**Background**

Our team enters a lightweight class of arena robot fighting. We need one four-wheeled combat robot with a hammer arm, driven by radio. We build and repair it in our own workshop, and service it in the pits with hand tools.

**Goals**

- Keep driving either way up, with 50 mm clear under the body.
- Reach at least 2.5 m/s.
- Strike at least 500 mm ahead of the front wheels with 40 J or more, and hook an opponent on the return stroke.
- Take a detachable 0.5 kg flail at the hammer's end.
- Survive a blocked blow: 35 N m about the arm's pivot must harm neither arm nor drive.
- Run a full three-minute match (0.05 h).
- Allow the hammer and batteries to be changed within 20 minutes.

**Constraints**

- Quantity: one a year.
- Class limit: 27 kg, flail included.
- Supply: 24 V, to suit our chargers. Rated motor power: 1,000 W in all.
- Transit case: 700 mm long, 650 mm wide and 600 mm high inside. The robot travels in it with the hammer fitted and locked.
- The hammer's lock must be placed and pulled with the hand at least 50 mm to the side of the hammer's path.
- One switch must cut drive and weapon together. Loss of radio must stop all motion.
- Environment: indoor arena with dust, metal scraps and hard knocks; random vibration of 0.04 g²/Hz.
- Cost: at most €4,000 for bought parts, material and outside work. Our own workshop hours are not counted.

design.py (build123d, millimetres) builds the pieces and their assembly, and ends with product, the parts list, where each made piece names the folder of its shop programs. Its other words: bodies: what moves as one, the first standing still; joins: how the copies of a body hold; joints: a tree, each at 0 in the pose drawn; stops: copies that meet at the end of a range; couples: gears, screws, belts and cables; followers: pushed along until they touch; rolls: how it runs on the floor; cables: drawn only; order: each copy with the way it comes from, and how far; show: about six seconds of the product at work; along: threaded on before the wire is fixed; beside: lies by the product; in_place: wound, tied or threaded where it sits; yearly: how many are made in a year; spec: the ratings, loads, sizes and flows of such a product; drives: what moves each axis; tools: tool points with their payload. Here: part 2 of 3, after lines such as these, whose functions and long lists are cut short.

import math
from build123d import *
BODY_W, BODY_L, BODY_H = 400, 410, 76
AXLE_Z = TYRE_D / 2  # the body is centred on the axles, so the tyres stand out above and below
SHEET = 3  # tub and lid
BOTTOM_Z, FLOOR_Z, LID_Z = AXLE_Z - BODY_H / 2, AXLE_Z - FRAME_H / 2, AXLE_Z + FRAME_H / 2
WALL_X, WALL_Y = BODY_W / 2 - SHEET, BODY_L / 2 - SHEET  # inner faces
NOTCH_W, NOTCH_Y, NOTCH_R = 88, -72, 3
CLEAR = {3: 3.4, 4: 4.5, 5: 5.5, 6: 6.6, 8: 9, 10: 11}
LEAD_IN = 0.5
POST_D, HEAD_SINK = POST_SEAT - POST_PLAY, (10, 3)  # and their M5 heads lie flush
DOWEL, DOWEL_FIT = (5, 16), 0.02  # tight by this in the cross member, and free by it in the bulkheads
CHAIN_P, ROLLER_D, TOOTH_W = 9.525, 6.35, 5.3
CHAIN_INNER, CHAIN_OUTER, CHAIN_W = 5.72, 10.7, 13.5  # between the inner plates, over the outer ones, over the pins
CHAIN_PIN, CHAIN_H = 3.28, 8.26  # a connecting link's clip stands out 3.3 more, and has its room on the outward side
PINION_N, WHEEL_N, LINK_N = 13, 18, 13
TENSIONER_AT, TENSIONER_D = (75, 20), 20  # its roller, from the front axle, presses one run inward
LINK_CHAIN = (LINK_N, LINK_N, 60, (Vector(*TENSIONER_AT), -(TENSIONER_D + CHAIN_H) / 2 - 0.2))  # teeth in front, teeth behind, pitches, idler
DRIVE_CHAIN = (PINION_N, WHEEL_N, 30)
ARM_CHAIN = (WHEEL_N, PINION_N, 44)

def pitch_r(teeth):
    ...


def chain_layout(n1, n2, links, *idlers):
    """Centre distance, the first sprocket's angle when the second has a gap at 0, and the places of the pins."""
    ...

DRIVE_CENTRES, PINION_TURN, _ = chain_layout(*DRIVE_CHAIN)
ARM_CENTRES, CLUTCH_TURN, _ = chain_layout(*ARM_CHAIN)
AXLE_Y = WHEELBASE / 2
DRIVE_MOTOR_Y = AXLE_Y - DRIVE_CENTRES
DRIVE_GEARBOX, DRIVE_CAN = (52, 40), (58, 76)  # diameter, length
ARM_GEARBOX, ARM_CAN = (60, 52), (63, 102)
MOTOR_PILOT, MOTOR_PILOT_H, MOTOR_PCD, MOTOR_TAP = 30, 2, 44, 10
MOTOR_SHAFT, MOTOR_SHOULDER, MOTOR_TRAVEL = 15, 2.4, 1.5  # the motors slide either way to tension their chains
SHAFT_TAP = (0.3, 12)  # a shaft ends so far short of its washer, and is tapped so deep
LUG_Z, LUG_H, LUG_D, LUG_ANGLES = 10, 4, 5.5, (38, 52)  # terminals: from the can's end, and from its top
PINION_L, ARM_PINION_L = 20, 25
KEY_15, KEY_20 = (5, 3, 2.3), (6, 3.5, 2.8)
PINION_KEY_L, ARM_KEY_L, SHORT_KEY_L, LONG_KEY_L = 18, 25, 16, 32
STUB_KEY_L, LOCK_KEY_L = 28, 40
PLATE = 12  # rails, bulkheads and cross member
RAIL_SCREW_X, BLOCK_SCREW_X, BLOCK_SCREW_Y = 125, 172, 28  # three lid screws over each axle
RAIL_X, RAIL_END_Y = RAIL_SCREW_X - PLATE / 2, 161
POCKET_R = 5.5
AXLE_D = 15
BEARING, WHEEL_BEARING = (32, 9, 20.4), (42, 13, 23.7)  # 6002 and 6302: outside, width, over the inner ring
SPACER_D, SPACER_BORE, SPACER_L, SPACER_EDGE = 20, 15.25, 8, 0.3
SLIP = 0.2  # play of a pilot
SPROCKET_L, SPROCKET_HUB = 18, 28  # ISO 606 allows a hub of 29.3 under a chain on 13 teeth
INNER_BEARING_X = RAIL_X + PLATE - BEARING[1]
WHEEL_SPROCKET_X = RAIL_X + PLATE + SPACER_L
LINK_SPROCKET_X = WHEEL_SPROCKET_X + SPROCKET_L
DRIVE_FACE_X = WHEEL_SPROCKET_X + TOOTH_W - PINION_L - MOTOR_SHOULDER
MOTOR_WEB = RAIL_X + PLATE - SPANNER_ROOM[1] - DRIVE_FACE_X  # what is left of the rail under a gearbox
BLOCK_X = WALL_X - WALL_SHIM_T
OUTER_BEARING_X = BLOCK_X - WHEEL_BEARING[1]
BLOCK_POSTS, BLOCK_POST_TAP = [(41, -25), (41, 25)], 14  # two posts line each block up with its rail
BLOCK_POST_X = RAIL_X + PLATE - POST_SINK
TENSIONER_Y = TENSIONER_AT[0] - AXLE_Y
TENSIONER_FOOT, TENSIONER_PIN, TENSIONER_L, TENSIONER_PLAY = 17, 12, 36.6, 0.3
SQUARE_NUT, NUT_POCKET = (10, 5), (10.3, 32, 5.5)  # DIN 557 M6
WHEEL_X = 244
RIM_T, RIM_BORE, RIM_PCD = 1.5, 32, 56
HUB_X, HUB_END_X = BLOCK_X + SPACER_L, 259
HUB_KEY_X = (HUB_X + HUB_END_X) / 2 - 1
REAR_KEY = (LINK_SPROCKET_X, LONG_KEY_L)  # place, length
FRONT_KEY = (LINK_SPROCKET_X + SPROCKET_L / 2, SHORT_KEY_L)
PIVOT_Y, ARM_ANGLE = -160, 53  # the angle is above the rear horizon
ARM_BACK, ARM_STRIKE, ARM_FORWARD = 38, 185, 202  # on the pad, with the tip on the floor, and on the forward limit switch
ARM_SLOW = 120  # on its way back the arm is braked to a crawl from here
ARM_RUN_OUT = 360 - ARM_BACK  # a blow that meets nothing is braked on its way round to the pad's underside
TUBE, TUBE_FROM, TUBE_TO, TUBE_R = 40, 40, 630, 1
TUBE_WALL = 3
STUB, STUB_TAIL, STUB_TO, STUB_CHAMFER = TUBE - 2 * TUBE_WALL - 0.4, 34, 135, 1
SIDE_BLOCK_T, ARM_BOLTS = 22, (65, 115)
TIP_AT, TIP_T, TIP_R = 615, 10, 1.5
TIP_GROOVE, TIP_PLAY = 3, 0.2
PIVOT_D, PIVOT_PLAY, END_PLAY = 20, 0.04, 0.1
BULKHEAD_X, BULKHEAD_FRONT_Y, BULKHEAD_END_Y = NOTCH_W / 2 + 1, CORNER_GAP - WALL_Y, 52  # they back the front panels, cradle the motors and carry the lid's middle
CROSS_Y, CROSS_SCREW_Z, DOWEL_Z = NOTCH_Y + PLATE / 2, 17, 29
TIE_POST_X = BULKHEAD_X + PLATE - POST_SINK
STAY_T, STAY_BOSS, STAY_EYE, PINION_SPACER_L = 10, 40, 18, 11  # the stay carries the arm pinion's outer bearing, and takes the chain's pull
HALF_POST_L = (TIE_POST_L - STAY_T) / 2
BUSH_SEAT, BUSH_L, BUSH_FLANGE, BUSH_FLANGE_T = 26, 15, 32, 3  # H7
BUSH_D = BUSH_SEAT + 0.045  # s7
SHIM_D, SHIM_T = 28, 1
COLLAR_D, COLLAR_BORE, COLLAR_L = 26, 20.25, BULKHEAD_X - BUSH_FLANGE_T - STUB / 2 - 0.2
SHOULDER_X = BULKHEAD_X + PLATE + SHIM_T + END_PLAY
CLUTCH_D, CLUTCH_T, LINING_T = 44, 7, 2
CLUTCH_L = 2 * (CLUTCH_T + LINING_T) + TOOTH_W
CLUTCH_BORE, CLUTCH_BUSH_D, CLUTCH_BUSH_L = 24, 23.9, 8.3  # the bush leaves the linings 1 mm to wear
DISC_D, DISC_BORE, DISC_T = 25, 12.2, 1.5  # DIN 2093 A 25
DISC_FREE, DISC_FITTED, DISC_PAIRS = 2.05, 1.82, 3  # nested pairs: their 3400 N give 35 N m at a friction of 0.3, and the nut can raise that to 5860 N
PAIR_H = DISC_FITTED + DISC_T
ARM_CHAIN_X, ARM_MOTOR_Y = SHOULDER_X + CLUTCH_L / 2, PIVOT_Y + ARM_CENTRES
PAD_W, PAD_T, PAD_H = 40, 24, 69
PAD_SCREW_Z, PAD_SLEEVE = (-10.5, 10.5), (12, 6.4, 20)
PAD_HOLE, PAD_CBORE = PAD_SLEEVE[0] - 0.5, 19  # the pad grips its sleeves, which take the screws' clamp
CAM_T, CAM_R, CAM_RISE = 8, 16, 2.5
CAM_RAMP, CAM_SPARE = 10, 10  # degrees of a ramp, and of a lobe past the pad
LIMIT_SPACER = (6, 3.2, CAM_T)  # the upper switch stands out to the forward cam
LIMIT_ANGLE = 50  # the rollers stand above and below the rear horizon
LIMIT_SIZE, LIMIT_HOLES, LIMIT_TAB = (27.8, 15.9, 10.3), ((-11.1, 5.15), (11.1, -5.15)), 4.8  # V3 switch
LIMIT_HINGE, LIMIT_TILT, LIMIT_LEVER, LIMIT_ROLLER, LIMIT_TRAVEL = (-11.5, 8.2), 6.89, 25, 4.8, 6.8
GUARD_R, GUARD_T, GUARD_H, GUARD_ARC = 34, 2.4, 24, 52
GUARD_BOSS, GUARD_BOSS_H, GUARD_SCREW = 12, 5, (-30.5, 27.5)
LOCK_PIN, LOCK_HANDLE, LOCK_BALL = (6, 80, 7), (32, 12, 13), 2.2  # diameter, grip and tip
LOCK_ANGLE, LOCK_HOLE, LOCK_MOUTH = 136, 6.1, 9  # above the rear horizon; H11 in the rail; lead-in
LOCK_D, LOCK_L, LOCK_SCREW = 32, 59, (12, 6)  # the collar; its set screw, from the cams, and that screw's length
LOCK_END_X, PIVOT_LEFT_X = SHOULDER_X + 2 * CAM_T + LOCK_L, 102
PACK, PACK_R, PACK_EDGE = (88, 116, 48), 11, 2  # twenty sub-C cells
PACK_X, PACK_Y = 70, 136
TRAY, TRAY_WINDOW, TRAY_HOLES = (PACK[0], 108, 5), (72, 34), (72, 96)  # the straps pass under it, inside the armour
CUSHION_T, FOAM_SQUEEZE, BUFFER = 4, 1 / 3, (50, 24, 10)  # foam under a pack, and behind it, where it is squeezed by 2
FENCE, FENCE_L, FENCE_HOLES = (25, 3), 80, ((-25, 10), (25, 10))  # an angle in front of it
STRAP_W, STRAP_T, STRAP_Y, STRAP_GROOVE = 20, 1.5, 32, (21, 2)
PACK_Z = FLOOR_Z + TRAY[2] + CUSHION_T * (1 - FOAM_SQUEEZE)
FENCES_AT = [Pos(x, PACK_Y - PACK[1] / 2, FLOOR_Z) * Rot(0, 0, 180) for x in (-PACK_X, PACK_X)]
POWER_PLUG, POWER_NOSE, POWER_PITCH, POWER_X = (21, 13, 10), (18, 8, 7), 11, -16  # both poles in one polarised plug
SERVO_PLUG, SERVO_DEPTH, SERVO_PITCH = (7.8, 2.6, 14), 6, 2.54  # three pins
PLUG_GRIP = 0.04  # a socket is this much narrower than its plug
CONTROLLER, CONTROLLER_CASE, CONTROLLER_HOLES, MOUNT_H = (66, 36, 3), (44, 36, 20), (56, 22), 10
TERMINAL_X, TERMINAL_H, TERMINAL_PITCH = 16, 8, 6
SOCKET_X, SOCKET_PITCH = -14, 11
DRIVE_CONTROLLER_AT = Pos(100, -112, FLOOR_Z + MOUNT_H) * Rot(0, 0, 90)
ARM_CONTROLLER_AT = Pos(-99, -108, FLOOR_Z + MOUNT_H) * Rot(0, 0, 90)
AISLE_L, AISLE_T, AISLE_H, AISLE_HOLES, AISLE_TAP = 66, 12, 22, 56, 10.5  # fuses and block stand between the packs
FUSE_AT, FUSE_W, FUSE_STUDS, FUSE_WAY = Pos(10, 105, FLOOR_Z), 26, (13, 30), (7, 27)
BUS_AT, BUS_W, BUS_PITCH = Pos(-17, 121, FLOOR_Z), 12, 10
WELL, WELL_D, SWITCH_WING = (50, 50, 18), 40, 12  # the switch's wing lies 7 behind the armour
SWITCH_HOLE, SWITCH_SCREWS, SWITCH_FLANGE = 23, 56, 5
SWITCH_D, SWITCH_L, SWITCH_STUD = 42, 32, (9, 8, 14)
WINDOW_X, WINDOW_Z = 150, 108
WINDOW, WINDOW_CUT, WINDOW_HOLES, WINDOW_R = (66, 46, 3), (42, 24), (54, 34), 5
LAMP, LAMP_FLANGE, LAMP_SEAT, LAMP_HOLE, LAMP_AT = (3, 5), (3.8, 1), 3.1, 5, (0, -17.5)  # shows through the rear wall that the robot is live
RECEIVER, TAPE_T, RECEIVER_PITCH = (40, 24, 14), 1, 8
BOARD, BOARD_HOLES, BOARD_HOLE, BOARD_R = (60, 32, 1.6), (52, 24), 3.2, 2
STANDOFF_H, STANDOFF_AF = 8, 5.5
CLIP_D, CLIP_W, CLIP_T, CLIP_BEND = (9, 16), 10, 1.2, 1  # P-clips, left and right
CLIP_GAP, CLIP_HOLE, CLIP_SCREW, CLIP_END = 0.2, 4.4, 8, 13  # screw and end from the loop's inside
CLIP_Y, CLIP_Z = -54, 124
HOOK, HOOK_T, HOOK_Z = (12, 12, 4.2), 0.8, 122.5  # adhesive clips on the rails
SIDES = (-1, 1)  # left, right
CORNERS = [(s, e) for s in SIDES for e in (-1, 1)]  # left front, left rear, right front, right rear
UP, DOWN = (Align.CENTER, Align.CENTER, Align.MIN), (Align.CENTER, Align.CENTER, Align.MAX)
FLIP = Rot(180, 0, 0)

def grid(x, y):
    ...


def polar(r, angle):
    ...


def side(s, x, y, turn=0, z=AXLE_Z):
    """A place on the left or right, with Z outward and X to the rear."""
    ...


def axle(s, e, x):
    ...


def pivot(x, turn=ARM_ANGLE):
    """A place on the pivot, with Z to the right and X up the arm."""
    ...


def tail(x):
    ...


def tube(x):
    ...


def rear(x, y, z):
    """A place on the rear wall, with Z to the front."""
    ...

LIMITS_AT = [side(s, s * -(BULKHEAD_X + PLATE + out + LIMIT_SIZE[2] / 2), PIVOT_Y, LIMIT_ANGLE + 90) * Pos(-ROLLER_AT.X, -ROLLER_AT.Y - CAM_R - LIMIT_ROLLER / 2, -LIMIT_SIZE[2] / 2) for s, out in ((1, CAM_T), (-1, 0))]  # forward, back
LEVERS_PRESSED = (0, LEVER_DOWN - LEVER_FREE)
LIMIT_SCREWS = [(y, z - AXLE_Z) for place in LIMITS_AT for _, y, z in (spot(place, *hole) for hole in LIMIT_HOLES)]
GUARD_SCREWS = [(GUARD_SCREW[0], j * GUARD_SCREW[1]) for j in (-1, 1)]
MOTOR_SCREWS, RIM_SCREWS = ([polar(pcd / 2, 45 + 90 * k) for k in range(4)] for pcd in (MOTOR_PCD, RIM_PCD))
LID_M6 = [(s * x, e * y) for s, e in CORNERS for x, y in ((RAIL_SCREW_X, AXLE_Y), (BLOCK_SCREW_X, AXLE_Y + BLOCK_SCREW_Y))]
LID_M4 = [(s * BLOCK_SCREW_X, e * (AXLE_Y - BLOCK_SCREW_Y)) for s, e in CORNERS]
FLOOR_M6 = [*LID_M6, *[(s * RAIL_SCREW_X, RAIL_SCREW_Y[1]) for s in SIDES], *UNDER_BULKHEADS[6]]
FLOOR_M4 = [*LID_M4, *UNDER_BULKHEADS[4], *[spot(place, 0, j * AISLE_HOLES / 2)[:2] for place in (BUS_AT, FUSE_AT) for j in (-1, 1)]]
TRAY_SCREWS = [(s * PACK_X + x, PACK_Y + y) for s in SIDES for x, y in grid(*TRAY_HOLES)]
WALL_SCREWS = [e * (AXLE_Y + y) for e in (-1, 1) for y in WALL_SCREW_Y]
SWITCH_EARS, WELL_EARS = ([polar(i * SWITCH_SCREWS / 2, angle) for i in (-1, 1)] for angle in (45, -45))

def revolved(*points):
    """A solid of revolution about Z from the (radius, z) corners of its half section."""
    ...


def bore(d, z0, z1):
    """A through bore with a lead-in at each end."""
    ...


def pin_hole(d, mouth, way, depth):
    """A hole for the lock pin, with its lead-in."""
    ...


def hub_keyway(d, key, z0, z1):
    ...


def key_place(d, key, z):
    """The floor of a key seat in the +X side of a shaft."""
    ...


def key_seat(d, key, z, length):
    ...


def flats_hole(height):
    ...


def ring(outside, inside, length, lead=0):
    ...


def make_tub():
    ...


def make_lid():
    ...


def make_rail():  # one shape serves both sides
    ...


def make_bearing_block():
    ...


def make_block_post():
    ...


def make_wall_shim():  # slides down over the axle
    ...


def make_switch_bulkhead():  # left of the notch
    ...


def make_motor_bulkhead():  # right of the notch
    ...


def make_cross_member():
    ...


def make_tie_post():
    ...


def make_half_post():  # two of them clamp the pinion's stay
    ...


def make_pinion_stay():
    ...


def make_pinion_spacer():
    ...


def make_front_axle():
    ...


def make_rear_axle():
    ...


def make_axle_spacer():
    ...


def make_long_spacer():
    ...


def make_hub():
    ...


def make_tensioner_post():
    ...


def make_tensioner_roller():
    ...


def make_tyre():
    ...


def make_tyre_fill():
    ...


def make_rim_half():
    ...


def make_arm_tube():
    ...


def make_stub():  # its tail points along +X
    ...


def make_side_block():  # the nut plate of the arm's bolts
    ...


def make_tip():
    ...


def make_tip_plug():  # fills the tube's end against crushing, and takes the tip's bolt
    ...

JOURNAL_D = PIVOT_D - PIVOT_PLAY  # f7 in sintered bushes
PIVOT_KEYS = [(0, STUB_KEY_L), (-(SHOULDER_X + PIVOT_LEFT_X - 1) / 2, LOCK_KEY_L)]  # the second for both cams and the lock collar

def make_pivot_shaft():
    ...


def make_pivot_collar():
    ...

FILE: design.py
PIN_WAY = polar(1, LOCK_ANGLE - ARM_BACK)  # the pin's way in, in the collar
COLLAR_LOCK = (CLEAR[6], (-LOCK_D / 2 * PIN_WAY[0], -LOCK_D / 2 * PIN_WAY[1], LOCK_END_X - RAIL_SCREW_X), (*PIN_WAY, 0), LOCK_D + 1)
LOCK_SCREW_AT = Plane((-LOCK_D / 2, 0, LOCK_L - LOCK_SCREW[0]), z_dir=(1, 0, 0))


def make_lock_collar():
    with BuildPart() as collar:
        add(ring(LOCK_D, PIVOT_D, LOCK_L, LEAD_IN))
        add(hub_keyway(PIVOT_D, KEY_20, 0, LOCK_L), mode=Mode.SUBTRACT)
        add(pin_hole(*COLLAR_LOCK), mode=Mode.SUBTRACT)
        with Locations(LOCK_SCREW_AT):
            Cylinder(3, LOCK_D / 2, align=UP, mode=Mode.SUBTRACT)
    return collar.part


def make_clutch_plate():
    with BuildPart() as plate:
        Cylinder(CLUTCH_D / 2, CLUTCH_T, align=UP)
        chamfer(plate.edges().filter_by(GeomType.CIRCLE), LEAD_IN)
        add(flats_hole(CLUTCH_T), mode=Mode.SUBTRACT)
    return plate.part


def make_clutch_bush():  # the round journal of sprocket and linings
    with BuildPart() as bush:
        Cylinder(CLUTCH_BUSH_D / 2, CLUTCH_BUSH_L, align=UP)
        chamfer(bush.edges().filter_by(GeomType.CIRCLE), SPACER_EDGE)
        add(flats_hole(CLUTCH_BUSH_L), mode=Mode.SUBTRACT)
    return bush.part


def limit_cam(roller, first, last):
    """A cam whose lobe holds down the roller at that angle while the arm is between two angles."""
    a, b, high = roller - 180 - last, roller - 180 - first, CAM_R + CAM_RISE
    lobe = [polar(high, angle) for angle in (a, (a + b) / 2, b)]
    base = [polar(CAM_R, angle) for angle in (b + CAM_RAMP, (a + b) / 2 + 180, a - CAM_RAMP)]
    with BuildPart(mode=Mode.PRIVATE) as cam:
        with BuildSketch() as outline:
            with BuildLine():
                ThreePointArc(*lobe)
                Line(lobe[2], base[0])
                ThreePointArc(*base)
                Line(base[2], lobe[0])
            make_face()
        extrude(outline.sketch, amount=CAM_T)
        add(bore(PIVOT_D, 0, CAM_T), mode=Mode.SUBTRACT)
        add(hub_keyway(PIVOT_D, KEY_20, 0, CAM_T), mode=Mode.SUBTRACT)
    return cam.part


def make_forward_cam():
    return limit_cam(LIMIT_ANGLE, ARM_FORWARD, ARM_RUN_OUT + CAM_SPARE)


def make_back_cam():
    return limit_cam(-LIMIT_ANGLE, ARM_BACK - CAM_SPARE, ARM_SLOW)


def pad_outline():
    """Side view from the middle of its rear face; the tube lies on one slope at each end of its way."""
    rise, reach = math.tan(math.radians(ARM_BACK)), NOTCH_Y - PIVOT_Y
    front = (reach - PAD_T) * rise - TUBE / 2 / math.cos(math.radians(ARM_BACK))
    upper = [(0, PAD_H / 2), ((PAD_H / 2 - front) / rise - PAD_T, PAD_H / 2), (-PAD_T, front)]
    return upper + [(y, -z) for y, z in upper[::-1]]


def make_stop_pad():
    with BuildPart() as pad:
        with BuildSketch():
            Polygon(*pad_outline(), align=None)
        extrude(amount=PAD_W / 2, both=True)
        with Locations(*[Plane((-PAD_T, z, 0), z_dir=(-1, 0, 0)) for z in PAD_SCREW_Z]):
            CounterBoreHole(PAD_HOLE / 2, PAD_CBORE / 2, PAD_T - PAD_SLEEVE[2])
    return pad.part


def make_chain_guard():  # keeps what falls through the lid's slot out of the chain
    with BuildPart() as guard:
        with BuildSketch():
            Circle(GUARD_R + GUARD_T)
            Polygon((0, 0), polar(3 * GUARD_R, 180 - GUARD_ARC), polar(3 * GUARD_R, 180 + GUARD_ARC), align=None, mode=Mode.INTERSECT)
        extrude(amount=GUARD_H)
        with Locations(*GUARD_SCREWS):
            Cylinder(GUARD_BOSS / 2, GUARD_BOSS_H, align=UP)
            Cylinder(CLEAR[3] / 2, GUARD_BOSS_H, align=UP, mode=Mode.SUBTRACT)
        Cylinder(GUARD_R, GUARD_H, align=UP, mode=Mode.SUBTRACT)
    return guard.part


# ======== Made electrical pieces
def make_radio_window():
    with BuildPart() as window:
        with BuildSketch():
            RectangleRounded(*WINDOW[:2], WINDOW_R)
            with Locations(*grid(*WINDOW_HOLES)):
                Circle(CLEAR[4] / 2, mode=Mode.SUBTRACT)
            with Locations(LAMP_AT):
                Circle(LAMP_SEAT / 2, mode=Mode.SUBTRACT)
        extrude(amount=WINDOW[2])
    return window.part


def make_switch_well():  # sinks the main switch behind the rear wall
    with BuildPart() as well:
        with BuildSketch():
            RectangleRounded(*WELL[:2], WINDOW_R)
            Circle(SWITCH_HOLE / 2, mode=Mode.SUBTRACT)
            with Locations(*SWITCH_EARS, *WELL_EARS):
                Circle(2.5, mode=Mode.SUBTRACT)
        extrude(amount=WELL[2])
        Cylinder(WELL_D / 2, WELL[2] - SHEET, align=UP, mode=Mode.SUBTRACT)
    return well.part


def make_battery_tray():
    with BuildPart() as tray:
        with BuildSketch():
            RectangleRounded(*TRAY[:2], WINDOW_R)
            RectangleRounded(*TRAY_WINDOW, POCKET_R, mode=Mode.SUBTRACT)
            with Locations(*grid(*TRAY_HOLES)):
                Circle(2, mode=Mode.SUBTRACT)
        extrude(amount=TRAY[2])
        with Locations((0, -STRAP_Y), (0, STRAP_Y)):
            Box(TRAY[0], *STRAP_GROOVE, align=UP, mode=Mode.SUBTRACT)
    return tray.part


CUSHION = (PACK[0] - 4, PACK[1] - 16)


def make_battery_cushion():
    with BuildPart() as cushion:
        with BuildSketch():
            RectangleRounded(*CUSHION, WINDOW_R)
        extrude(amount=CUSHION_T)
    return cushion.part


def make_battery_buffer():  # holds a pack against its fence
    with BuildPart() as buffer:
        with BuildSketch():
            RectangleRounded(*BUFFER[:2], WINDOW_R)
        extrude(amount=BUFFER[2])
    return buffer.part


def make_battery_fence():
    leg, wall = FENCE
    with BuildPart() as fence:
        with BuildSketch(Plane.YZ):
            Polygon((0, 0), (leg, 0), (leg, wall), (wall, wall), (wall, leg), (0, leg), align=None)
        extrude(amount=FENCE_L / 2, both=True)
        with Locations(*FENCE_HOLES):
            Cylinder(CLEAR[4] / 2, wall, align=UP, mode=Mode.SUBTRACT)
    return fence.part


def make_radio_supply_board():
    with BuildPart() as board:
        with BuildSketch():
            RectangleRounded(*BOARD[:2], BOARD_R)
            with Locations(*grid(*BOARD_HOLES)):
                Circle(BOARD_HOLE / 2, mode=Mode.SUBTRACT)
        extrude(amount=BOARD[2])
    return board.part


# ======== Bought: fasteners, bearings and chain drive
BUTTON = {3: (5.7, 1.65, 2), 4: (7.6, 2.2, 2.5), 5: (9.5, 2.75, 3), 6: (10.5, 3.3, 4), 8: (14, 4.4, 5), 10: (17.5, 5.5, 6)}  # ISO 7380: head, height, socket
HEXAGON = {5: (8, 3.5), 6: (10, 4)}  # ISO 4017: flats, height
NUT = {4: (7, 3.2, 5), 12: (18, 10.8, 14.4)}  # ISO 10511: flats, hexagon's height, height
WASHER = {4: (9, 4.3, 0.8), 5: (10, 5.3, 1), 12: (24, 13, 2.5)}  # ISO 7089
LARGE_WASHER = {6: (18, 6.4, 1.6), 12: (37, 13, 3)}  # ISO 7093


def shank(m, length):
    c = min(0.6, 0.12 * m)
    return [(0, -length), (m / 2 - c, -length), (m / 2, c - length), (m / 2, 0)]


def make_button_screw(m, length):
    head, height, socket = BUTTON[m]
    with BuildPart() as screw:
        with BuildSketch(Plane.XZ):
            with BuildLine():
                Polyline((0.62 * socket, height), (0, height), *shank(m, length), (head / 2, 0), (head / 2, 0.15 * height))
                RadiusArc((head / 2, 0.15 * height), (0.62 * socket, height), -0.55 * head)
            make_face()
        revolve(axis=Axis.Z)
        with BuildSketch(Plane.XY.offset(height)):
            RegularPolygon(socket / 2, 6, major_radius=False)
        extrude(amount=-0.6 * height, mode=Mode.SUBTRACT)
    return screw.part


def make_hexagon_screw(m, length):
    flats, height = HEXAGON[m]
    r, c = flats / 2, 0.062 * flats
    with BuildPart() as screw:
        with BuildSketch():
            RegularPolygon(r, 6, major_radius=False)
        extrude(amount=height)
        add(revolved((0, 0), (r - 0.01, 0), (1.16 * r, c), (1.16 * r, height - c), (r - 0.01, height), (0, height)), mode=Mode.INTERSECT)
        add(revolved(*shank(m, length), (0, 0)))
    return screw.part


def make_set_screw(m, length):
    with BuildPart() as screw:
        add(revolved(*shank(m, length), (0, 0)))
        with BuildSketch():
            RegularPolygon(m / 4, 6, major_radius=False)
        extrude(amount=-0.65 * m, mode=Mode.SUBTRACT)
    return screw.part


def make_square_nut():
    with BuildPart() as nut:
        Box(SQUARE_NUT[0], *SQUARE_NUT, align=DOWN)
        Cylinder(3, SQUARE_NUT[1], align=DOWN, mode=Mode.SUBTRACT)
    return nut.part


def make_lock_nut(m):
    flats, hexagon, height = NUT[m]
    r, c = flats / 2, 0.062 * flats
    with BuildPart() as nut:
        with BuildSketch():
            RegularPolygon(r, 6, major_radius=False)
        extrude(amount=height)
        add(revolved((m / 2, 0), (r - 0.01, 0), (1.16 * r, c), (1.16 * r, hexagon - c), (r - 0.01, hexagon), (0.94 * r, hexagon), (0.94 * r, height - c), (0.8 * r, height), (m / 2, height)), mode=Mode.INTERSECT)
    return nut.part


def make_standoff():
    with BuildPart() as standoff:
        Cylinder(0.59 * STANDOFF_AF, STANDOFF_H, align=UP)
        chamfer(standoff.edges().filter_by(GeomType.CIRCLE), 0.08 * STANDOFF_AF)
        with BuildSketch():
            RegularPolygon(STANDOFF_AF / 2, 6, major_radius=False, rotation=30)
        extrude(amount=STANDOFF_H, mode=Mode.INTERSECT)
        Cylinder(1.5, STANDOFF_H, align=UP, mode=Mode.SUBTRACT)
    return standoff.part


def make_key(key, length):
    with BuildPart() as part:
        with BuildSketch():
            SlotOverall(length, key[0])
        extrude(amount=key[0])
        chamfer(part.edges().group_by(Axis.Z)[0] + part.edges().group_by(Axis.Z)[-1], 0.3)
    return part.part


def make_dowel():
    with BuildPart() as dowel:
        Cylinder(DOWEL[0] / 2, DOWEL[1], align=UP)
        chamfer(dowel.edges().filter_by(GeomType.CIRCLE), LEAD_IN)
    return dowel.part


def make_lock_pin():
    (d, grip, tip), (length, width, height) = LOCK_PIN, LOCK_HANDLE
    with BuildPart() as pin:
        add(revolved((0, -grip - tip), (d / 2 - 0.9, -grip - tip), (d / 2, 0.9 - grip - tip), (d / 2, 0), (5, 0), (5, 2), (d / 2, 2), (d / 2, height + 5.5), (0, height + 5.5)))
        with BuildSketch(Plane.XY.offset(2)):
            SlotOverall(length, width)
        extrude(amount=height)
        with Locations(*[(i * (d + 1 - LOCK_BALL) / 2, 0, -grip - LOCK_BALL / 2) for i in (-1, 1)]):
            Sphere(LOCK_BALL / 2)
    return pin.part


def make_bearing_inner(outside, width, inner):
    return ring(inner, AXLE_D, width, 0.3)


def make_bearing_outer(outside, width, inner):  # with its balls and seals
    r, q, w, lip = outside / 2, inner / 2 + 0.1, width, 0.43 * outside
    return revolved((q, 0.3), (lip, 0.3), (lip, 0), (r - 0.3, 0), (r, 0.3), (r, w - 0.3), (r - 0.3, w), (lip, w), (lip, w - 0.3), (q, w - 0.3))


def make_bush():
    r, q, end = BUSH_D / 2, PIVOT_D / 2, BUSH_FLANGE_T - BUSH_L
    return revolved((q + 0.6, end), (r - 0.6, end), (r, end + 0.6), (r, 0), (BUSH_FLANGE / 2, 0), (BUSH_FLANGE / 2, BUSH_FLANGE_T), (q + 0.6, BUSH_FLANGE_T), (q, BUSH_FLANGE_T - 0.6), (q, end + 0.6))


def make_disc_spring():  # as the nut squeezes it, from DISC_FREE
    r, q, land = DISC_D / 2, DISC_BORE / 2, 1.5
    return revolved((r - land, 0), (r, 0), (r, DISC_T), (r - land, DISC_T), (q + land, DISC_FITTED), (q, DISC_FITTED), (q, DISC_FITTED - DISC_T), (q + land, DISC_FITTED - DISC_T))


def make_sprocket(teeth, hole, hub=0, length=TOOTH_W, key=None):
    """The teeth stand on z = 0, with a gap and the keyway at +X."""
    p, seat, span = pitch_r(teeth), 0.505 * ROLLER_D + 0.05, 70 - 45 / teeth
    tips, taper = p + CHAIN_P * (0.5625 - 0.4 / teeth) - ROLLER_D / 2, 0.13 * CHAIN_P
    root = Vector(p, 0) + Vector(*polar(seat, 180 - span))
    top = root + Vector(*polar(0.62 * CHAIN_P, 102 - span))
    with BuildPart() as sprocket:
        add(revolved((0, 0), (tips - CHAIN_P / 2, 0), (tips, taper), (tips, TOOTH_W - taper), (tips - CHAIN_P / 2, TOOTH_W), (0, TOOTH_W)))
        with BuildSketch(mode=Mode.PRIVATE) as gap:
            with BuildLine():
                ThreePointArc(root, (p - seat, 0), (root.X, -root.Y))
                Polyline(root, top, (top.X, -top.Y), (root.X, -root.Y))
            make_face()
        with BuildSketch():
            with PolarLocations(0, teeth):
                add(gap.sketch)
        extrude(amount=TOOTH_W, dir=(0, 0, 1), mode=Mode.SUBTRACT)
        if hub:
            Cylinder(hub / 2, length, align=UP)
        add(bore(hole, 0, length), mode=Mode.SUBTRACT)
        if key:
            add(hub_keyway(hole, key, 0, length), mode=Mode.SUBTRACT)
    return sprocket.part


def make_chain(*layout):
    pins = chain_layout(*layout)[2]
    pairs = list(zip(pins, pins[1:] + pins[:1]))
    with BuildPart() as chain:
        for some, z0, z1 in ((pairs[::2], CHAIN_INNER / 2, CHAIN_INNER / 2 + 1.4), (pairs[1::2], CHAIN_OUTER / 2 - 1, CHAIN_OUTER / 2)):
            with BuildSketch(Plane.XY.offset(z0), Plane.XY.offset(-z1)):  # inner, then outer plates
                add([Pos((p + q) / 2) * SlotCenterPoint((0, 0), (q - p) / 2, CHAIN_H, mode=Mode.PRIVATE) for p, q in some])
            extrude(amount=z1 - z0)
        with Locations(*pins):
            Cylinder(ROLLER_D / 2, CHAIN_INNER)
            Cylinder(CHAIN_PIN / 2, CHAIN_W)
    return chain.part


# ======== Bought: motors and electrics
def make_gearbox(d, length):
    with BuildPart() as box:
        Cylinder(d / 2, length, align=DOWN)
        chamfer(box.edges().filter_by(GeomType.CIRCLE), LEAD_IN)
        with Locations((0, 0, -MOTOR_TAP - 2), (0, 0, 6 - length)):
            add(ring(d, d - 1, 0.6), mode=Mode.SUBTRACT)  # joints of front cover, ring gear and motor flange
        Cylinder(MOTOR_PILOT / 2, MOTOR_PILOT_H, align=UP)
        with Locations(*MOTOR_SCREWS):
            Cylinder(2.5, MOTOR_TAP, align=DOWN, mode=Mode.SUBTRACT)
        Cylinder(MOTOR_SHAFT / 2 + 1.6, 2 * MOTOR_TAP, mode=Mode.SUBTRACT)
    return box.part


def make_motor(d, length):
    with BuildPart() as motor:
        Cylinder(d / 2, length, align=DOWN)
        fillet(motor.edges().group_by(Axis.Z)[0], 3)
        with Locations((0, 0, 24 - length)):
            add(ring(d, d - 1, 0.6), mode=Mode.SUBTRACT)  # joint of the brush end
        with Locations(*[Plane((*polar(d / 2 - 1, a), LUG_Z - length), z_dir=polar(1, a)) for a in LUG_ANGLES]):
            Cylinder(LUG_D / 2, LUG_H + 1, align=UP)
    return motor.part


DRIVE_SHAFT_END = MOTOR_SHOULDER + PINION_L  # where the washer clamps
ARM_SHAFT_END = MOTOR_SHOULDER + ARM_PINION_L + PINION_SPACER_L + BEARING[1]
DRIVE_KEY, ARM_KEY = (MOTOR_SHOULDER + PINION_L / 2, PINION_KEY_L), (MOTOR_SHOULDER + ARM_PINION_L / 2, ARM_KEY_L)


def make_output_shaft(washer_z, key):
    r, end = MOTOR_SHAFT / 2, washer_z - SHAFT_TAP[0]
    with BuildPart() as shaft:
        add(revolved((0, -MOTOR_TAP), (r + 1.5, -MOTOR_TAP), (r + 1.5, MOTOR_SHOULDER), (r, MOTOR_SHOULDER), (r, end - 0.4), (r - 0.4, end), (0, end)))
        add(key_seat(MOTOR_SHAFT, KEY_15, *key), mode=Mode.SUBTRACT)
        with Locations((0, 0, end)):
            Cylinder(3, SHAFT_TAP[1], align=DOWN, mode=Mode.SUBTRACT)
    return shaft.part


def power_nose(grip=0):
    """The nose of a pack's plug, along +Y. It is square round the plus pole and bevelled round the minus pole, and so goes in one way only."""
    with BuildPart(mode=Mode.PRIVATE) as nose:
        Box(POWER_NOSE[0] - grip, POWER_NOSE[1], POWER_NOSE[2] - grip, align=(Align.CENTER, Align.MIN, Align.CENTER))
        chamfer(nose.edges().filter_by(Axis.Y).group_by(Axis.X)[-1], 2.5)
    return nose.part


POWER_AT = Pos(POWER_X, 0, PACK[2] + POWER_PLUG[2] / 2) * Rot(0, 0, 90)


def make_battery():
    with BuildPart() as pack:
        Box(*PACK, align=UP)
        fillet(pack.edges().filter_by(Axis.X), PACK_R)
        fillet(pack.faces().filter_by(Axis.X).edges(), PACK_EDGE)
        with Locations(POWER_AT):
            Box(*POWER_PLUG, align=(Align.CENTER, Align.MIN, Align.CENTER))  # socket
            add(power_nose(PLUG_GRIP), mode=Mode.SUBTRACT)
            with Locations((0, POWER_PLUG[1], -POWER_PLUG[2] / 2)):
                Box(30, 12, 8, align=(Align.CENTER, Align.MIN, Align.MIN))  # fuse
    return pack.part


def make_power_plug():
    with BuildPart() as plug:
        Box(POWER_PLUG[0], POWER_PLUG[1], POWER_PLUG[2] - 0.4, align=(Align.CENTER, Align.MAX, Align.CENTER))
        chamfer(plug.edges().filter_by(Axis.Y), 1)
        add(power_nose())
    return plug.part


STRAP_Z = FLOOR_Z + STRAP_GROOVE[1]


def make_strap():
    tall = PACK_Z + PACK[2] - STRAP_Z
    with BuildPart() as strap:
        with BuildSketch(Plane.XZ):
            with Locations((0, tall / 2)):
                RectangleRounded(PACK[0] + 2 * STRAP_T, tall + 2 * STRAP_T, STRAP_T)
                Rectangle(PACK[0], tall, mode=Mode.SUBTRACT)
        extrude(amount=STRAP_W / 2, both=True)
    return strap.part


def make_loom_clip(d):
    r, bend = (d + CLIP_T) / 2, CLIP_BEND + CLIP_T / 2  # to the middle of the band
    centre, upper, end = r + CLIP_T / 2, 1.5 * CLIP_T + CLIP_GAP, d / 2 + CLIP_END
    fall = math.degrees(math.asin((centre - upper - bend) / (r + bend)))
    knee = polar(r + bend, fall)[0]
    with BuildPart() as clip:
        with BuildLine(Plane.XZ) as band:
            Line((end, CLIP_T / 2), (0, CLIP_T / 2))
            CenterArc((0, centre), r, -90, -270 - fall)
            CenterArc((knee, upper + bend), bend, 180 - fall, 90 + fall)
            Line((knee, upper), (end, upper))
        with BuildSketch(Plane((end, 0, CLIP_T / 2), x_dir=(0, 1, 0), z_dir=(-1, 0, 0))):
            Rectangle(CLIP_W, CLIP_T)
        sweep(path=band.line)
        with Locations((d / 2 + CLIP_SCREW, 0)):
            Cylinder(CLIP_HOLE / 2, CLIP_W, mode=Mode.SUBTRACT)
        fillet(clip.edges().filter_by(Axis.Z).group_by(Axis.X)[-1], 0.4 * CLIP_W)
    return clip.part


def make_loom_hook():
    length, tall, deep = HOOK
    with BuildPart() as hook:
        Box(length, tall, deep, align=(Align.CENTER, Align.MIN, Align.MIN))
        with Locations((0, HOOK_T, HOOK_T)):
            Box(length, tall, deep - 2 * HOOK_T, align=(Align.CENTER, Align.MIN, Align.MIN), mode=Mode.SUBTRACT)
    return hook.part


def make_power_lamp():
    with BuildPart() as lamp:
        Cylinder(LAMP[0] / 2, LAMP[1] - LAMP_FLANGE[1], align=DOWN)
        fillet(lamp.edges().group_by(Axis.Z)[0], 0.45 * LAMP[0])
        Cylinder(LAMP_FLANGE[0] / 2, LAMP_FLANGE[1], align=UP)
        with Locations(*[(x, 0) for x in row(2, SERVO_PITCH)]):
            Box(0.5, 0.5, LAMP[1], align=UP)  # legs
    return lamp.part


def make_servo_plug(grip=0):  # its cut corners key it
    with BuildPart() as plug:
        with Locations((0, 0, -SERVO_DEPTH)):
            Box(SERVO_PLUG[0] - grip, SERVO_PLUG[1] - grip, SERVO_PLUG[2], align=UP)
        chamfer(plug.edges().filter_by(Axis.Z).group_by(Axis.Y)[0], 0.7)
    return plug.part


def row(count, pitch):
    return [(k - (count - 1) / 2) * pitch for k in range(count)]


CASE_TOP = CONTROLLER[2] + CONTROLLER_CASE[2]


def controller_sockets(count):
    return [Pos(SOCKET_X, y, CASE_TOP) * Rot(0, 0, 90) for y in row(count, SOCKET_PITCH)]


def make_controller(terminals, sockets):
    with BuildPart() as unit:
        Box(*CONTROLLER, align=UP)
        with Locations(*grid(*CONTROLLER_HOLES)):
            Cylinder(CLEAR[3] / 2, CONTROLLER[2], align=UP, mode=Mode.SUBTRACT)
        with Locations((0, 0, CONTROLLER[2])):
            Box(*CONTROLLER_CASE, align=UP)
        with Locations(*[(x, 0, CASE_TOP) for x in row(5, 3.6)]):
            Box(2, CONTROLLER[1], 8, align=DOWN, mode=Mode.SUBTRACT)  # fins
        with Locations((TERMINAL_X, 0, CASE_TOP)):
            Box(10, terminals * TERMINAL_PITCH, TERMINAL_H, align=UP)
        with Locations(*[(TERMINAL_X, y, CASE_TOP + TERMINAL_H) for y in row(terminals, TERMINAL_PITCH)]):
            Cylinder(2.6, 2, align=DOWN, mode=Mode.SUBTRACT)
        with Locations(*controller_sockets(sockets)):
            add(make_servo_plug(PLUG_GRIP), mode=Mode.SUBTRACT)
    return unit.part


def make_rubber_mount():
    with BuildPart() as mount:
        Cylinder(5, MOUNT_H, align=UP)
        with Locations((0, 0, 0), (0, 0, MOUNT_H)):
            Cylinder(1.5, 8, mode=Mode.SUBTRACT)
    return mount.part


RECEIVER_SOCKETS = [Pos(x, 0, RECEIVER[2]) * Rot(0, 0, 90) for x in row(4, RECEIVER_PITCH)]


def make_receiver():
    with BuildPart() as unit:
        Box(*RECEIVER, align=UP)
        fillet(unit.edges().filter_by(Axis.Z), 2)
        with Locations(*RECEIVER_SOCKETS):
            add(make_servo_plug(PLUG_GRIP), mode=Mode.SUBTRACT)
    return unit.part


def make_receiver_tape():
    with BuildPart() as tape:
        Box(RECEIVER[0] - 4, RECEIVER[1] - 4, TAPE_T, align=UP)
    return tape.part


def aisle_base(width):
    with BuildPart(mode=Mode.PRIVATE) as base:
        Box(width, AISLE_L, AISLE_T, align=UP)
        fillet(base.edges().filter_by(Axis.Z), 3)
        with Locations((0, -AISLE_HOLES / 2), (0, AISLE_HOLES / 2)):
            Cylinder(2, AISLE_TAP, align=UP, mode=Mode.SUBTRACT)
    return base.part


def terminal():
    with BuildPart(mode=Mode.PRIVATE) as post:
        with Locations((0, 0, AISLE_H)):
            Box(8, 8, AISLE_H - AISLE_T, align=DOWN)
            Cylinder(2.8, 2, align=DOWN, mode=Mode.SUBTRACT)
    return post.part


def make_fuse_holder():
    with BuildPart() as holder:
        add(aisle_base(FUSE_W))
        with Locations(*[(x, 0, AISLE_T) for x in row(2, FUSE_STUDS[0])]):
            Box(11, FUSE_STUDS[1] + 12, 1, align=UP)  # a fuse's strip and body
            Box(11, 16, 7, align=UP)
        with Locations(*grid(*FUSE_STUDS)):
            Cylinder(2.5, AISLE_H, align=UP)
            Cylinder(5, AISLE_H - 3, align=UP)
        with Locations((0, FUSE_STUDS[1] / 2, AISLE_T)):
            Box(FUSE_STUDS[0], 10, 3, align=UP)  # the bar that feeds all three fuses
        with Locations((FUSE_WAY[0] - 11, FUSE_WAY[1], AISLE_T)):
            Box(10.9, 3.8, AISLE_H - AISLE_T + 4, align=UP)  # mini blade fuse
        with Locations(FUSE_WAY):
            add(terminal())
    return holder.part


BUS_WAYS = row(5, BUS_PITCH)


def make_distribution_block():
    with BuildPart() as block:
        add(aisle_base(BUS_W))
        with Locations(*[(0, y) for y in BUS_WAYS]):
            add(terminal())
    return block.part


SWITCH_STUDS = [(i * SWITCH_STUD[0], SWITCH_STUD[1], SWITCH_L) for i in (-1, 1)]


def make_main_switch():
    with BuildPart() as body:
        with BuildSketch():
            SlotCenterPoint((0, 0), SWITCH_EARS[1], 12)
            with Locations(*SWITCH_EARS):
                Circle(CLEAR[5] / 2, mode=Mode.SUBTRACT)
        extrude(amount=SWITCH_FLANGE)
        Cylinder(SWITCH_D / 2, SWITCH_L, align=UP)
        Cylinder(SWITCH_HOLE / 2 - 0.5, SHEET - 1, align=DOWN)
        with Locations(*SWITCH_STUDS):
            Cylinder(3, SWITCH_STUD[2], align=UP)
            Cylinder(5.5, 8, align=UP)
        Cylinder(5.05, 20, mode=Mode.SUBTRACT)
        with Locations((0, 0, 8)):
            Cylinder(9.05, 4.1, mode=Mode.SUBTRACT)  # room of the contact disc
    return body.part


def make_switch_key():
    with BuildPart() as key:
        with Locations((0, 0, -SHEET)):
            Cylinder(5, SHEET + 10, align=UP)
        with Locations((0, 0, 8)):
            Cylinder(9, 4)
        with Locations((0, 0, 0.9 - SHEET)):
            Cylinder(SWITCH_HOLE / 2 - 0.5, 1.5, align=DOWN)
            Box(6, 21, SWITCH_WING, align=DOWN)
    return key.part


def make_limit_switch():
    length, height, thick = LIMIT_SIZE
    with BuildPart() as body:
        Box(*LIMIT_SIZE, align=UP)
        fillet(body.edges().filter_by(Axis.Z), 1)
        with Locations(*[(*LIMIT_HINGE, z) for z in (1.2, thick - 1.2)]):
            Box(3, 2, 2.4)  # ears for the lever's pin
        with Locations((*LIMIT_HINGE, thick / 2)):
            Cylinder(0.8, thick - 2, mode=Mode.SUBTRACT)
        with Locations(*LIMIT_HOLES):
            Cylinder(1.55, thick, align=UP, mode=Mode.SUBTRACT)
        with Locations(Location((6.3, height / 2, thick / 2), (90, 0, 0))):
            Cylinder(2, 12, mode=Mode.SUBTRACT)
        with Locations((-9, -height / 2 - 3.5, thick / 2)):
            Box(0.5, 9, LIMIT_TAB)  # common
        with Locations(*[(length / 2 + 3.5, y, thick / 2) for y in (4.5, -1.5)]):
            Box(9, 0.5, LIMIT_TAB)  # normally closed, normally open
    return body.part


def make_limit_lever():
    mid = LIMIT_SIZE[2] / 2
    with BuildPart() as lever:
        with Locations((*LIMIT_HINGE, mid)):
            Cylinder(0.7, LIMIT_SIZE[2] - 2.2)
        with Locations(Location((*LIMIT_HINGE, mid), (0, 0, LIMIT_TILT))):
            with Locations((LIMIT_LEVER / 2, 0.65, 0)):
                Box(LIMIT_LEVER, 0.5, 4.4)
            with Locations(*[(LIMIT_LEVER, 0.9 + LIMIT_ROLLER / 4, z) for z in (-1.95, 1.95)]):
                Box(3, LIMIT_ROLLER / 2 + 1, 0.5)  # cheeks
            with Locations((LIMIT_LEVER, 1.2 + LIMIT_ROLLER / 2, 0)):
                Cylinder(LIMIT_ROLLER / 2, 3.2)
                Cylinder(0.8, 5)
        with Locations(Location((6.3, 10.85, mid), (90, 0, 0))):
            Cylinder(1.5, 4, align=UP)  # plunger
    return lever.part

# ======== Places that the assembly and the loom share
MOTORS_AT = [side(-1, DRIVE_FACE_X, DRIVE_MOTOR_Y, 180), side(1, DRIVE_FACE_X, DRIVE_MOTOR_Y, 90), side(1, BULKHEAD_X, ARM_MOTOR_Y, 90)]  # left, right, arm; terminals up and forward
OUTPUTS_AT = [*[side(s, DRIVE_FACE_X, DRIVE_MOTOR_Y, PINION_TURN) for s in SIDES], side(1, BULKHEAD_X, ARM_MOTOR_Y)]
BLOCKS_AT = [side(s, BLOCK_X, e * AXLE_Y, 90 - 90 * e) for s, e in CORNERS]
PACKS_AT = [Pos(s * PACK_X, PACK_Y, PACK_Z) * Rot(0, 0, 90 + 90 * s) for s in SIDES]  # their sockets face the aisle
WELL_AT = rear(0, WALL_Y, AXLE_Z)
SWITCH_AT = WELL_AT * Pos(0, 0, WELL[2])
WINDOW_AT = rear(WINDOW_X, WALL_Y, WINDOW_Z)
RECEIVER_AT = WINDOW_AT * Pos(0, 0, WINDOW[2] + TAPE_T)
POWER_LAMP_AT = WINDOW_AT * Pos(*LAMP_AT, WINDOW[2])
CLIPS_AT = [side(-s, -RAIL_X, CLIP_Y, 90 * s, CLIP_Z) for s in SIDES]
TENSIONERS_AT = [side(s, RAIL_X + PLATE, TENSIONER_Y) * Pos(0, TENSIONER_AT[1]) for s in SIDES]
SERVO_PLUGS = [*[RECEIVER_AT * p for p in RECEIVER_SOCKETS], *[DRIVE_CONTROLLER_AT * p for p in controller_sockets(2)], *[ARM_CONTROLLER_AT * p for p in controller_sockets(3)]]
NUT_X = SHOULDER_X + CLUTCH_L + DISC_PAIRS * PAIR_H
PIN_DROOP = math.degrees(math.asin((LOCK_HANDLE[1] - LOCK_PIN[0]) / 2 / (LOCK_PIN[1] + LOCK_PIN[2] + 1)))

if __name__ == "__main__":
    m6x12, m6x16, m6x25, m6x30 = (make_button_screw(6, length) for length in (12, 16, 25, 30))
    m4x8, m4x10, m4x12, m4x14 = (make_button_screw(4, length) for length in (8, 10, 12, 14))
    m3x25, m3x16, m3x10, m3x6, m3x5 = (make_button_screw(3, length) for length in (25, 16, 10, 6, 5))
    m5x16, m8x50 = make_button_screw(5, 16), make_button_screw(8, 50)
    hex5x16, hex5x20, hex6x50, hex6x100 = (make_hexagon_screw(*size) for size in ((5, 16), (5, 20), (6, 50), (6, 100)))
    rail, block, block_post, half_post, wall_shim, dowel, hub = make_rail(), make_bearing_block(), make_block_post(), make_half_post(), make_wall_shim(), make_dowel(), make_hub()
    tensioner, roller, square_nut = make_tensioner_post(), make_tensioner_roller(), make_square_nut()
    front_axle, rear_axle, spacer, long_spacer = make_front_axle(), make_rear_axle(), make_axle_spacer(), make_long_spacer()
    inner_ring, outer_ring = make_bearing_inner(*BEARING), make_bearing_outer(*BEARING)
    wheel_inner_ring, wheel_outer_ring = make_bearing_inner(*WHEEL_BEARING), make_bearing_outer(*WHEEL_BEARING)
    bush, shim, collar = make_bush(), ring(SHIM_D, PIVOT_D, SHIM_T), make_pivot_collar()
    tyre, fill, rim = make_tyre(), make_tyre_fill(), make_rim_half()
    long_key, short_key, pinion_key = (make_key(KEY_15, length) for length in (LONG_KEY_L, SHORT_KEY_L, PINION_KEY_L))
    pinion = make_sprocket(PINION_N, MOTOR_SHAFT, SPROCKET_HUB, PINION_L, KEY_15)
    wheel_sprocket = make_sprocket(WHEEL_N, AXLE_D, SPROCKET_HUB, SPROCKET_L, KEY_15)
    link_sprocket = make_sprocket(LINK_N, AXLE_D, SPROCKET_HUB, SPROCKET_L, KEY_15)
    link_chain, drive_chain = make_chain(*LINK_CHAIN), make_chain(*DRIVE_CHAIN)
    gearbox, motor, output = make_gearbox(*DRIVE_GEARBOX), make_motor(*DRIVE_CAN), make_output_shaft(DRIVE_SHAFT_END, DRIVE_KEY)
    clutch_plate, lining, disc = make_clutch_plate(), ring(CLUTCH_D, CLUTCH_BORE + SLIP, LINING_T), make_disc_spring()
    nut12, nut4, washer5, washer4 = make_lock_nut(12), make_lock_nut(4), ring(*WASHER[5]), ring(*WASHER[4])
    pad_sleeve, limit_spacer = ring(*PAD_SLEEVE, 0.2), ring(*LIMIT_SPACER, 0.2)
    large6, large12 = ring(*LARGE_WASHER[6]), ring(*LARGE_WASHER[12])
    limit, lever, mount, standoff = make_limit_switch(), make_limit_lever(), make_rubber_mount(), make_standoff()
    battery, cushion, strap, power_plug, servo_plug = make_battery(), make_battery_cushion(), make_strap(), make_power_plug(), make_servo_plug()
    tray, buffer, fence, hook = make_battery_tray(), make_battery_buffer(), make_battery_fence(), make_loom_hook()
    arm_pinion_end = OUTPUTS_AT[2] * Pos(0, 0, MOTOR_SHOULDER + ARM_PINION_L)
    bearings = [*[axle(s, e, INNER_BEARING_X) for s, e in CORNERS], arm_pinion_end * Pos(0, 0, PINION_SPACER_L)]
    posts = [place * Pos(y, z) for place in BLOCKS_AT for y, z in BLOCK_POSTS]
    pad_screws = [rear(0, NOTCH_Y, AXLE_Z + z) for z in PAD_SCREW_Z]
    limit_screws = [side(-1, BULKHEAD_X + PLATE, y, z=AXLE_Z + z) for y, z in LIMIT_SCREWS]
    motor_screws = [place * Pos(x, y, web) for place, web in zip(MOTORS_AT, (MOTOR_WEB, MOTOR_WEB, PLATE)) for x, y in MOTOR_SCREWS]
    shaft_ends = [place * Pos(0, 0, end) for place, end in zip(OUTPUTS_AT, (DRIVE_SHAFT_END, DRIVE_SHAFT_END, ARM_SHAFT_END))]
    clip_screws = [place * Pos(d / 2 + CLIP_SCREW, 0, 2 * CLIP_T + CLIP_GAP) for place, d in zip(CLIPS_AT, CLIP_D)]
    pairs = [tail(SHOULDER_X + CLUTCH_L + (k + k % 2) * PAIR_H) * Rot(180 * (k % 2), 0, 0) for k in range(DISC_PAIRS)]

    assembly = Compound(children=[
        Location() * make_tub(),  # Tub-1
        Pos(0, 0, LID_Z) * make_lid(),  # Lid-1
        *[Pos(x, y, LID_Z + SHEET) * m6x12 for x, y in LID_M6],  # Lid screw, thread lock
        *[Pos(x, y, LID_Z + SHEET) * m4x10 for x, y in LID_M4],  # Small lid screw, thread lock
        *[Pos(x, y, BOTTOM_Z) * FLIP * m6x12 for x, y in FLOOR_M6],  # Floor screw, thread lock
        *[Pos(x, y, BOTTOM_Z) * FLIP * m4x12 for x, y in FLOOR_M4],  # Small floor screw, thread lock
        *[side(s, BODY_W / 2, y) * m6x16 for s in SIDES for y in WALL_SCREWS],  # Wall screw, thread lock
        *[Plane((s * (WALL_X + BLOCK_X) / 2, e * AXLE_Y, AXLE_Z), x_dir=(0, e, 0), z_dir=(e, 0, 0)).location * wall_shim for s, e in CORNERS],  # Wall shim
        *[side(s, RAIL_X, 0) * rail for s in SIDES],  # Rail
        *[place * block for place in BLOCKS_AT],  # Bearing block
        *[place * Pos(0, 0, BLOCK_POST_X - BLOCK_X) * block_post for place in posts],  # Block post
        *[place * Pos(0, 0, RAIL_X + HEAD_SINK[1] - BLOCK_X) * FLIP * m5x16 for place in posts],  # Post screw, thread lock
        *[place * Pos(0, 0, -HEAD_SINK[1]) * m5x16 for place in posts],  # Post screw, thread lock
        side(1, -BULKHEAD_X - PLATE, 0) * make_switch_bulkhead(),  # Switch bulkhead-1
        side(1, BULKHEAD_X, 0) * make_motor_bulkhead(),  # Motor bulkhead-1
        rear(0, NOTCH_Y + PLATE, AXLE_Z) * make_cross_member(),  # Cross member-1
        *[side(s, BULKHEAD_X - DOWEL[1] / 2, CROSS_Y, z=AXLE_Z + j * DOWEL_Z) * dowel for s, j in CORNERS],  # Dowel
        *[side(s, BULKHEAD_X + PLATE, CROSS_Y, z=AXLE_Z + j * CROSS_SCREW_Z) * m6x25 for s, j in CORNERS],  # Cross screw, thread lock
        side(-1, TIE_POST_X, CROSS_Y) * make_tie_post(),  # Tie post-1
        *[side(1, TIE_POST_X + x, CROSS_Y) * half_post for x in (0, HALF_POST_L + STAY_T)],  # Half post
        side(1, TIE_POST_X + HALF_POST_L, ARM_MOTOR_Y) * make_pinion_stay(),  # Pinion stay-1
        *[side(s, RAIL_X + PLATE, CROSS_Y) * hex6x100 for s in SIDES],  # Rail screw, thread lock
        *[place * outer_ring for place in bearings],  # Bearing outer ring
        *[place * inner_ring for place in bearings],  # Bearing inner ring
        *[axle(s, e, OUTER_BEARING_X) * wheel_outer_ring for s, e in CORNERS],  # Wheel bearing outer ring
        *[axle(s, e, OUTER_BEARING_X) * wheel_inner_ring for s, e in CORNERS],  # Wheel bearing inner ring
        *[axle(s, -1, INNER_BEARING_X) * front_axle for s in SIDES],  # Front axle
        *[axle(s, 1, INNER_BEARING_X) * rear_axle for s in SIDES],  # Rear axle
        *[axle(s, -1, RAIL_X + PLATE) * long_spacer for s in SIDES],  # Long spacer
        *[axle(s, e, OUTER_BEARING_X - SPACER_L) * spacer for s, e in CORNERS],  # Axle spacer
        *[axle(s, e, BLOCK_X) * spacer for s, e in CORNERS],  # Axle spacer
        *[axle(s, 1, RAIL_X + PLATE) * spacer for s in SIDES],  # Axle spacer
        *[axle(s, -1, FRONT_KEY[0]) * key_place(AXLE_D, KEY_15, 0).location * short_key for s in SIDES],  # Short key
        *[axle(s, e, HUB_KEY_X) * key_place(AXLE_D, KEY_15, 0).location * long_key for s, e in CORNERS],  # Long key
        *[axle(s, 1, REAR_KEY[0]) * key_place(AXLE_D, KEY_15, 0).location * long_key for s in SIDES],  # Long key
        *[axle(s, 1, WHEEL_SPROCKET_X) * wheel_sprocket for s in SIDES],  # Wheel sprocket
        *[axle(s, e, LINK_SPROCKET_X) * link_sprocket for s, e in CORNERS],  # Link sprocket
        *[side(s, LINK_SPROCKET_X + TOOTH_W / 2, -AXLE_Y) * link_chain for s in SIDES],  # Link chain
        *[side(s, WHEEL_SPROCKET_X + TOOTH_W / 2, DRIVE_MOTOR_Y) * drive_chain for s in SIDES],  # Drive chain
        *[place * tensioner for place in TENSIONERS_AT],  # Tensioner post
        *[place * Pos(0, 0, TENSIONER_FOOT + TENSIONER_PLAY / 2) * roller for place in TENSIONERS_AT],  # Tensioner roller
        *[place * Pos(0, 0, TENSIONER_L) * large6 for place in TENSIONERS_AT],  # Tensioner washer
        *[place * Pos(0, 0, TENSIONER_L + LARGE_WASHER[6][2]) * hex6x50 for place in TENSIONERS_AT],  # Tensioner screw, thread lock
        *[place * Pos(0, 0, NUT_POCKET[2] - PLATE) * square_nut for place in TENSIONERS_AT],  # Tensioner nut
        *[place * gearbox for place in MOTORS_AT[:2]],  # Drive gearbox
        *[place * Pos(0, 0, -DRIVE_GEARBOX[1]) * motor for place in MOTORS_AT[:2]],  # Drive motor
        *[place * output for place in OUTPUTS_AT[:2]],  # Drive output shaft
        MOTORS_AT[2] * make_gearbox(*ARM_GEARBOX),  # Arm gearbox-1
        MOTORS_AT[2] * Pos(0, 0, -ARM_GEARBOX[1]) * make_motor(*ARM_CAN),  # Arm motor-1
        OUTPUTS_AT[2] * make_output_shaft(ARM_SHAFT_END, ARM_KEY),  # Arm output shaft-1
        *[place * washer5 for place in motor_screws],  # Motor washer
        *[place * Pos(0, 0, WASHER[5][2]) * hex5x16 for place in motor_screws[:8]],  # Motor screw, thread lock
        *[place * Pos(0, 0, WASHER[5][2]) * hex5x20 for place in motor_screws[8:]],  # Arm motor screw, thread lock
        *[place * key_place(MOTOR_SHAFT, KEY_15, DRIVE_KEY[0]).location * pinion_key for place in OUTPUTS_AT[:2]],  # Pinion key
        *[place * FLIP * pinion for place in shaft_ends[:2]],  # Pinion
        OUTPUTS_AT[2] * key_place(MOTOR_SHAFT, KEY_15, ARM_KEY[0]).location * make_key(KEY_15, ARM_KEY_L),  # Arm pinion key-1
        arm_pinion_end * FLIP * make_sprocket(PINION_N, MOTOR_SHAFT, SPROCKET_HUB, ARM_PINION_L, KEY_15),  # Arm pinion-1
        arm_pinion_end * make_pinion_spacer(),  # Pinion spacer-1
        *[place * large6 for place in shaft_ends],  # Pinion washer
        *[place * Pos(0, 0, LARGE_WASHER[6][2]) * m6x12 for place in shaft_ends],  # Pinion screw, thread lock
        *[axle(s, e, HUB_X) * hub for s, e in CORNERS],  # Hub
        *[axle(s, e, WHEEL_X) * turn * rim for s, e in CORNERS for turn in (FLIP, Location())],  # Rim half
        *[axle(s, e, WHEEL_X) * tyre for s, e in CORNERS],  # Tyre
        *[axle(s, e, WHEEL_X) * fill for s, e in CORNERS],  # Tyre fill
        *[axle(s, e, WHEEL_X + RIM_T) * Pos(x, y) * m6x12 for s, e in CORNERS for x, y in RIM_SCREWS],  # Rim screw, thread lock
        *[axle(s, e, HUB_END_X) * large12 for s, e in CORNERS],  # Axle washer
        *[axle(s, e, HUB_END_X + LARGE_WASHER[12][2]) * nut12 for s, e in CORNERS],  # Axle nut
        tail(0) * make_pivot_shaft(),  # Pivot shaft-1
        tail(0) * key_place(PIVOT_D, KEY_20, PIVOT_KEYS[0][0]).location * make_key(KEY_20, STUB_KEY_L),  # Stub key-1
        tail(0) * key_place(PIVOT_D, KEY_20, PIVOT_KEYS[1][0]).location * make_key(KEY_20, LOCK_KEY_L),  # Lock key-1
        tail(0) * make_stub(),  # Stub-1
        tail(0) * key_place(PIVOT_D, KEY_20, 0).location * Pos(0, 0, KEY_20[0] + 20) * make_set_screw(6, 20),  # Stub set screw, thread lock-1
        tail(-LOCK_END_X) * make_lock_collar(),  # Lock collar-1
        tail(-LOCK_END_X) * LOCK_SCREW_AT.location * Pos(0, 0, (LOCK_D - JOURNAL_D) / 2 - LOCK_SCREW[1]) * FLIP * make_set_screw(6, LOCK_SCREW[1]),  # Lock set screw, thread lock-1
        Pos(0, BODY_L / 2 + 50, LOCK_HANDLE[1] / 2) * Rot(0, 90 - PIN_DROOP, 0) * Rot(0, 0, 90) * Pos(0, 0, -2) * make_lock_pin(),  # Lock pin-1
        *[tail(x) * collar for x in (-STUB / 2 - COLLAR_L, STUB / 2)],  # Pivot collar
        *[side(s, BULKHEAD_X, PIVOT_Y) * FLIP * bush for s in SIDES],  # Pivot bush
        *[side(s, SHOULDER_X - SHIM_T, PIVOT_Y) * shim for s in SIDES],  # Pivot shim
        *[tail(x) * clutch_plate for x in (SHOULDER_X, SHOULDER_X + CLUTCH_L - CLUTCH_T)],  # Clutch plate
        *[tail(x) * lining for x in (SHOULDER_X + CLUTCH_T, ARM_CHAIN_X + TOOTH_W / 2)],  # Clutch lining
        tail(ARM_CHAIN_X - CLUTCH_BUSH_L / 2) * make_clutch_bush(),  # Clutch bush-1
        pivot(ARM_CHAIN_X - TOOTH_W / 2, CLUTCH_TURN) * make_sprocket(WHEEL_N, CLUTCH_BORE),  # Clutch sprocket-1
        *[place * Pos(0, 0, k * DISC_T) * disc for place in pairs for k in (0, 1)],  # Disc spring
        tail(NUT_X) * ring(*WASHER[12]),  # Clutch washer-1
        tail(NUT_X + WASHER[12][2]) * nut12,  # Clutch nut-1
        pivot(ARM_CHAIN_X, 0) * make_chain(*ARM_CHAIN),  # Arm chain-1
        pivot(BULKHEAD_X + PLATE, 0) * make_chain_guard(),  # Chain guard-1
        *[pivot(BULKHEAD_X + PLATE + GUARD_BOSS_H, 0) * Pos(x, y) * m3x10 for x, y in GUARD_SCREWS],  # Guard screw, nylon patch
        tail(-SHOULDER_X - CAM_T) * make_back_cam(),  # Back cam-1
        tail(-SHOULDER_X - 2 * CAM_T) * make_forward_cam(),  # Forward cam-1
        *[place * limit for place in LIMITS_AT],  # Limit switch
        *[place * Pos(*LIMIT_HINGE) * Rot(0, 0, -pressed) * Pos(-Vector(*LIMIT_HINGE)) * lever for place, pressed in zip(LIMITS_AT, LEVERS_PRESSED)],  # Limit lever
        *[place * limit_spacer for place in limit_screws[:2]],  # Limit spacer
        *[place * Pos(0, 0, CAM_T + LIMIT_SIZE[2]) * m3x25 for place in limit_screws[:2]],  # Long limit screw, thread lock
        *[place * Pos(0, 0, LIMIT_SIZE[2]) * m3x16 for place in limit_screws[2:]],  # Limit screw, thread lock
        side(1, 0, NOTCH_Y) * make_stop_pad(),  # Stop pad-1
        *[place * pad_sleeve for place in pad_screws],  # Pad sleeve
        *[place * Pos(0, 0, PAD_SLEEVE[2]) * large6 for place in pad_screws],  # Pad washer
        *[place * Pos(0, 0, PAD_SLEEVE[2] + LARGE_WASHER[6][2]) * m6x30 for place in pad_screws],  # Pad screw, thread lock
        tube(0) * make_arm_tube(),  # Arm tube-1
        tube(TUBE / 2) * make_side_block(),  # Side block-1
        *[pivot(-STUB / 2) * Pos(x, 0) * FLIP * m8x50 for x in ARM_BOLTS],  # Arm bolt, thread lock
        tube(TIP_GROOVE - TIP_T - TUBE / 2) * Pos(TIP_AT, 0) * make_tip(),  # Tip-1
        tube(TUBE_WALL - TUBE / 2) * Pos(TIP_AT, 0) * make_tip_plug(),  # Tip plug-1
        tube(TIP_GROOVE - TIP_T - TUBE / 2) * Pos(TIP_AT, 0) * FLIP * make_button_screw(10, 40),  # Tip bolt, thread lock-1
        *[Pos(s * PACK_X, PACK_Y, FLOOR_Z) * tray for s in SIDES],  # Battery tray
        *[Pos(x, y, BOTTOM_Z) * FLIP * m4x8 for x, y in TRAY_SCREWS],  # Tray screw, thread lock
        *[Pos(s * PACK_X, PACK_Y, FLOOR_Z + TRAY[2]) * cushion for s in SIDES],  # Battery cushion
        *[rear(s * PACK_X, WALL_Y, PACK_Z + PACK[2] / 2) * buffer for s in SIDES],  # Battery buffer
        *[place * fence for place in FENCES_AT],  # Battery fence
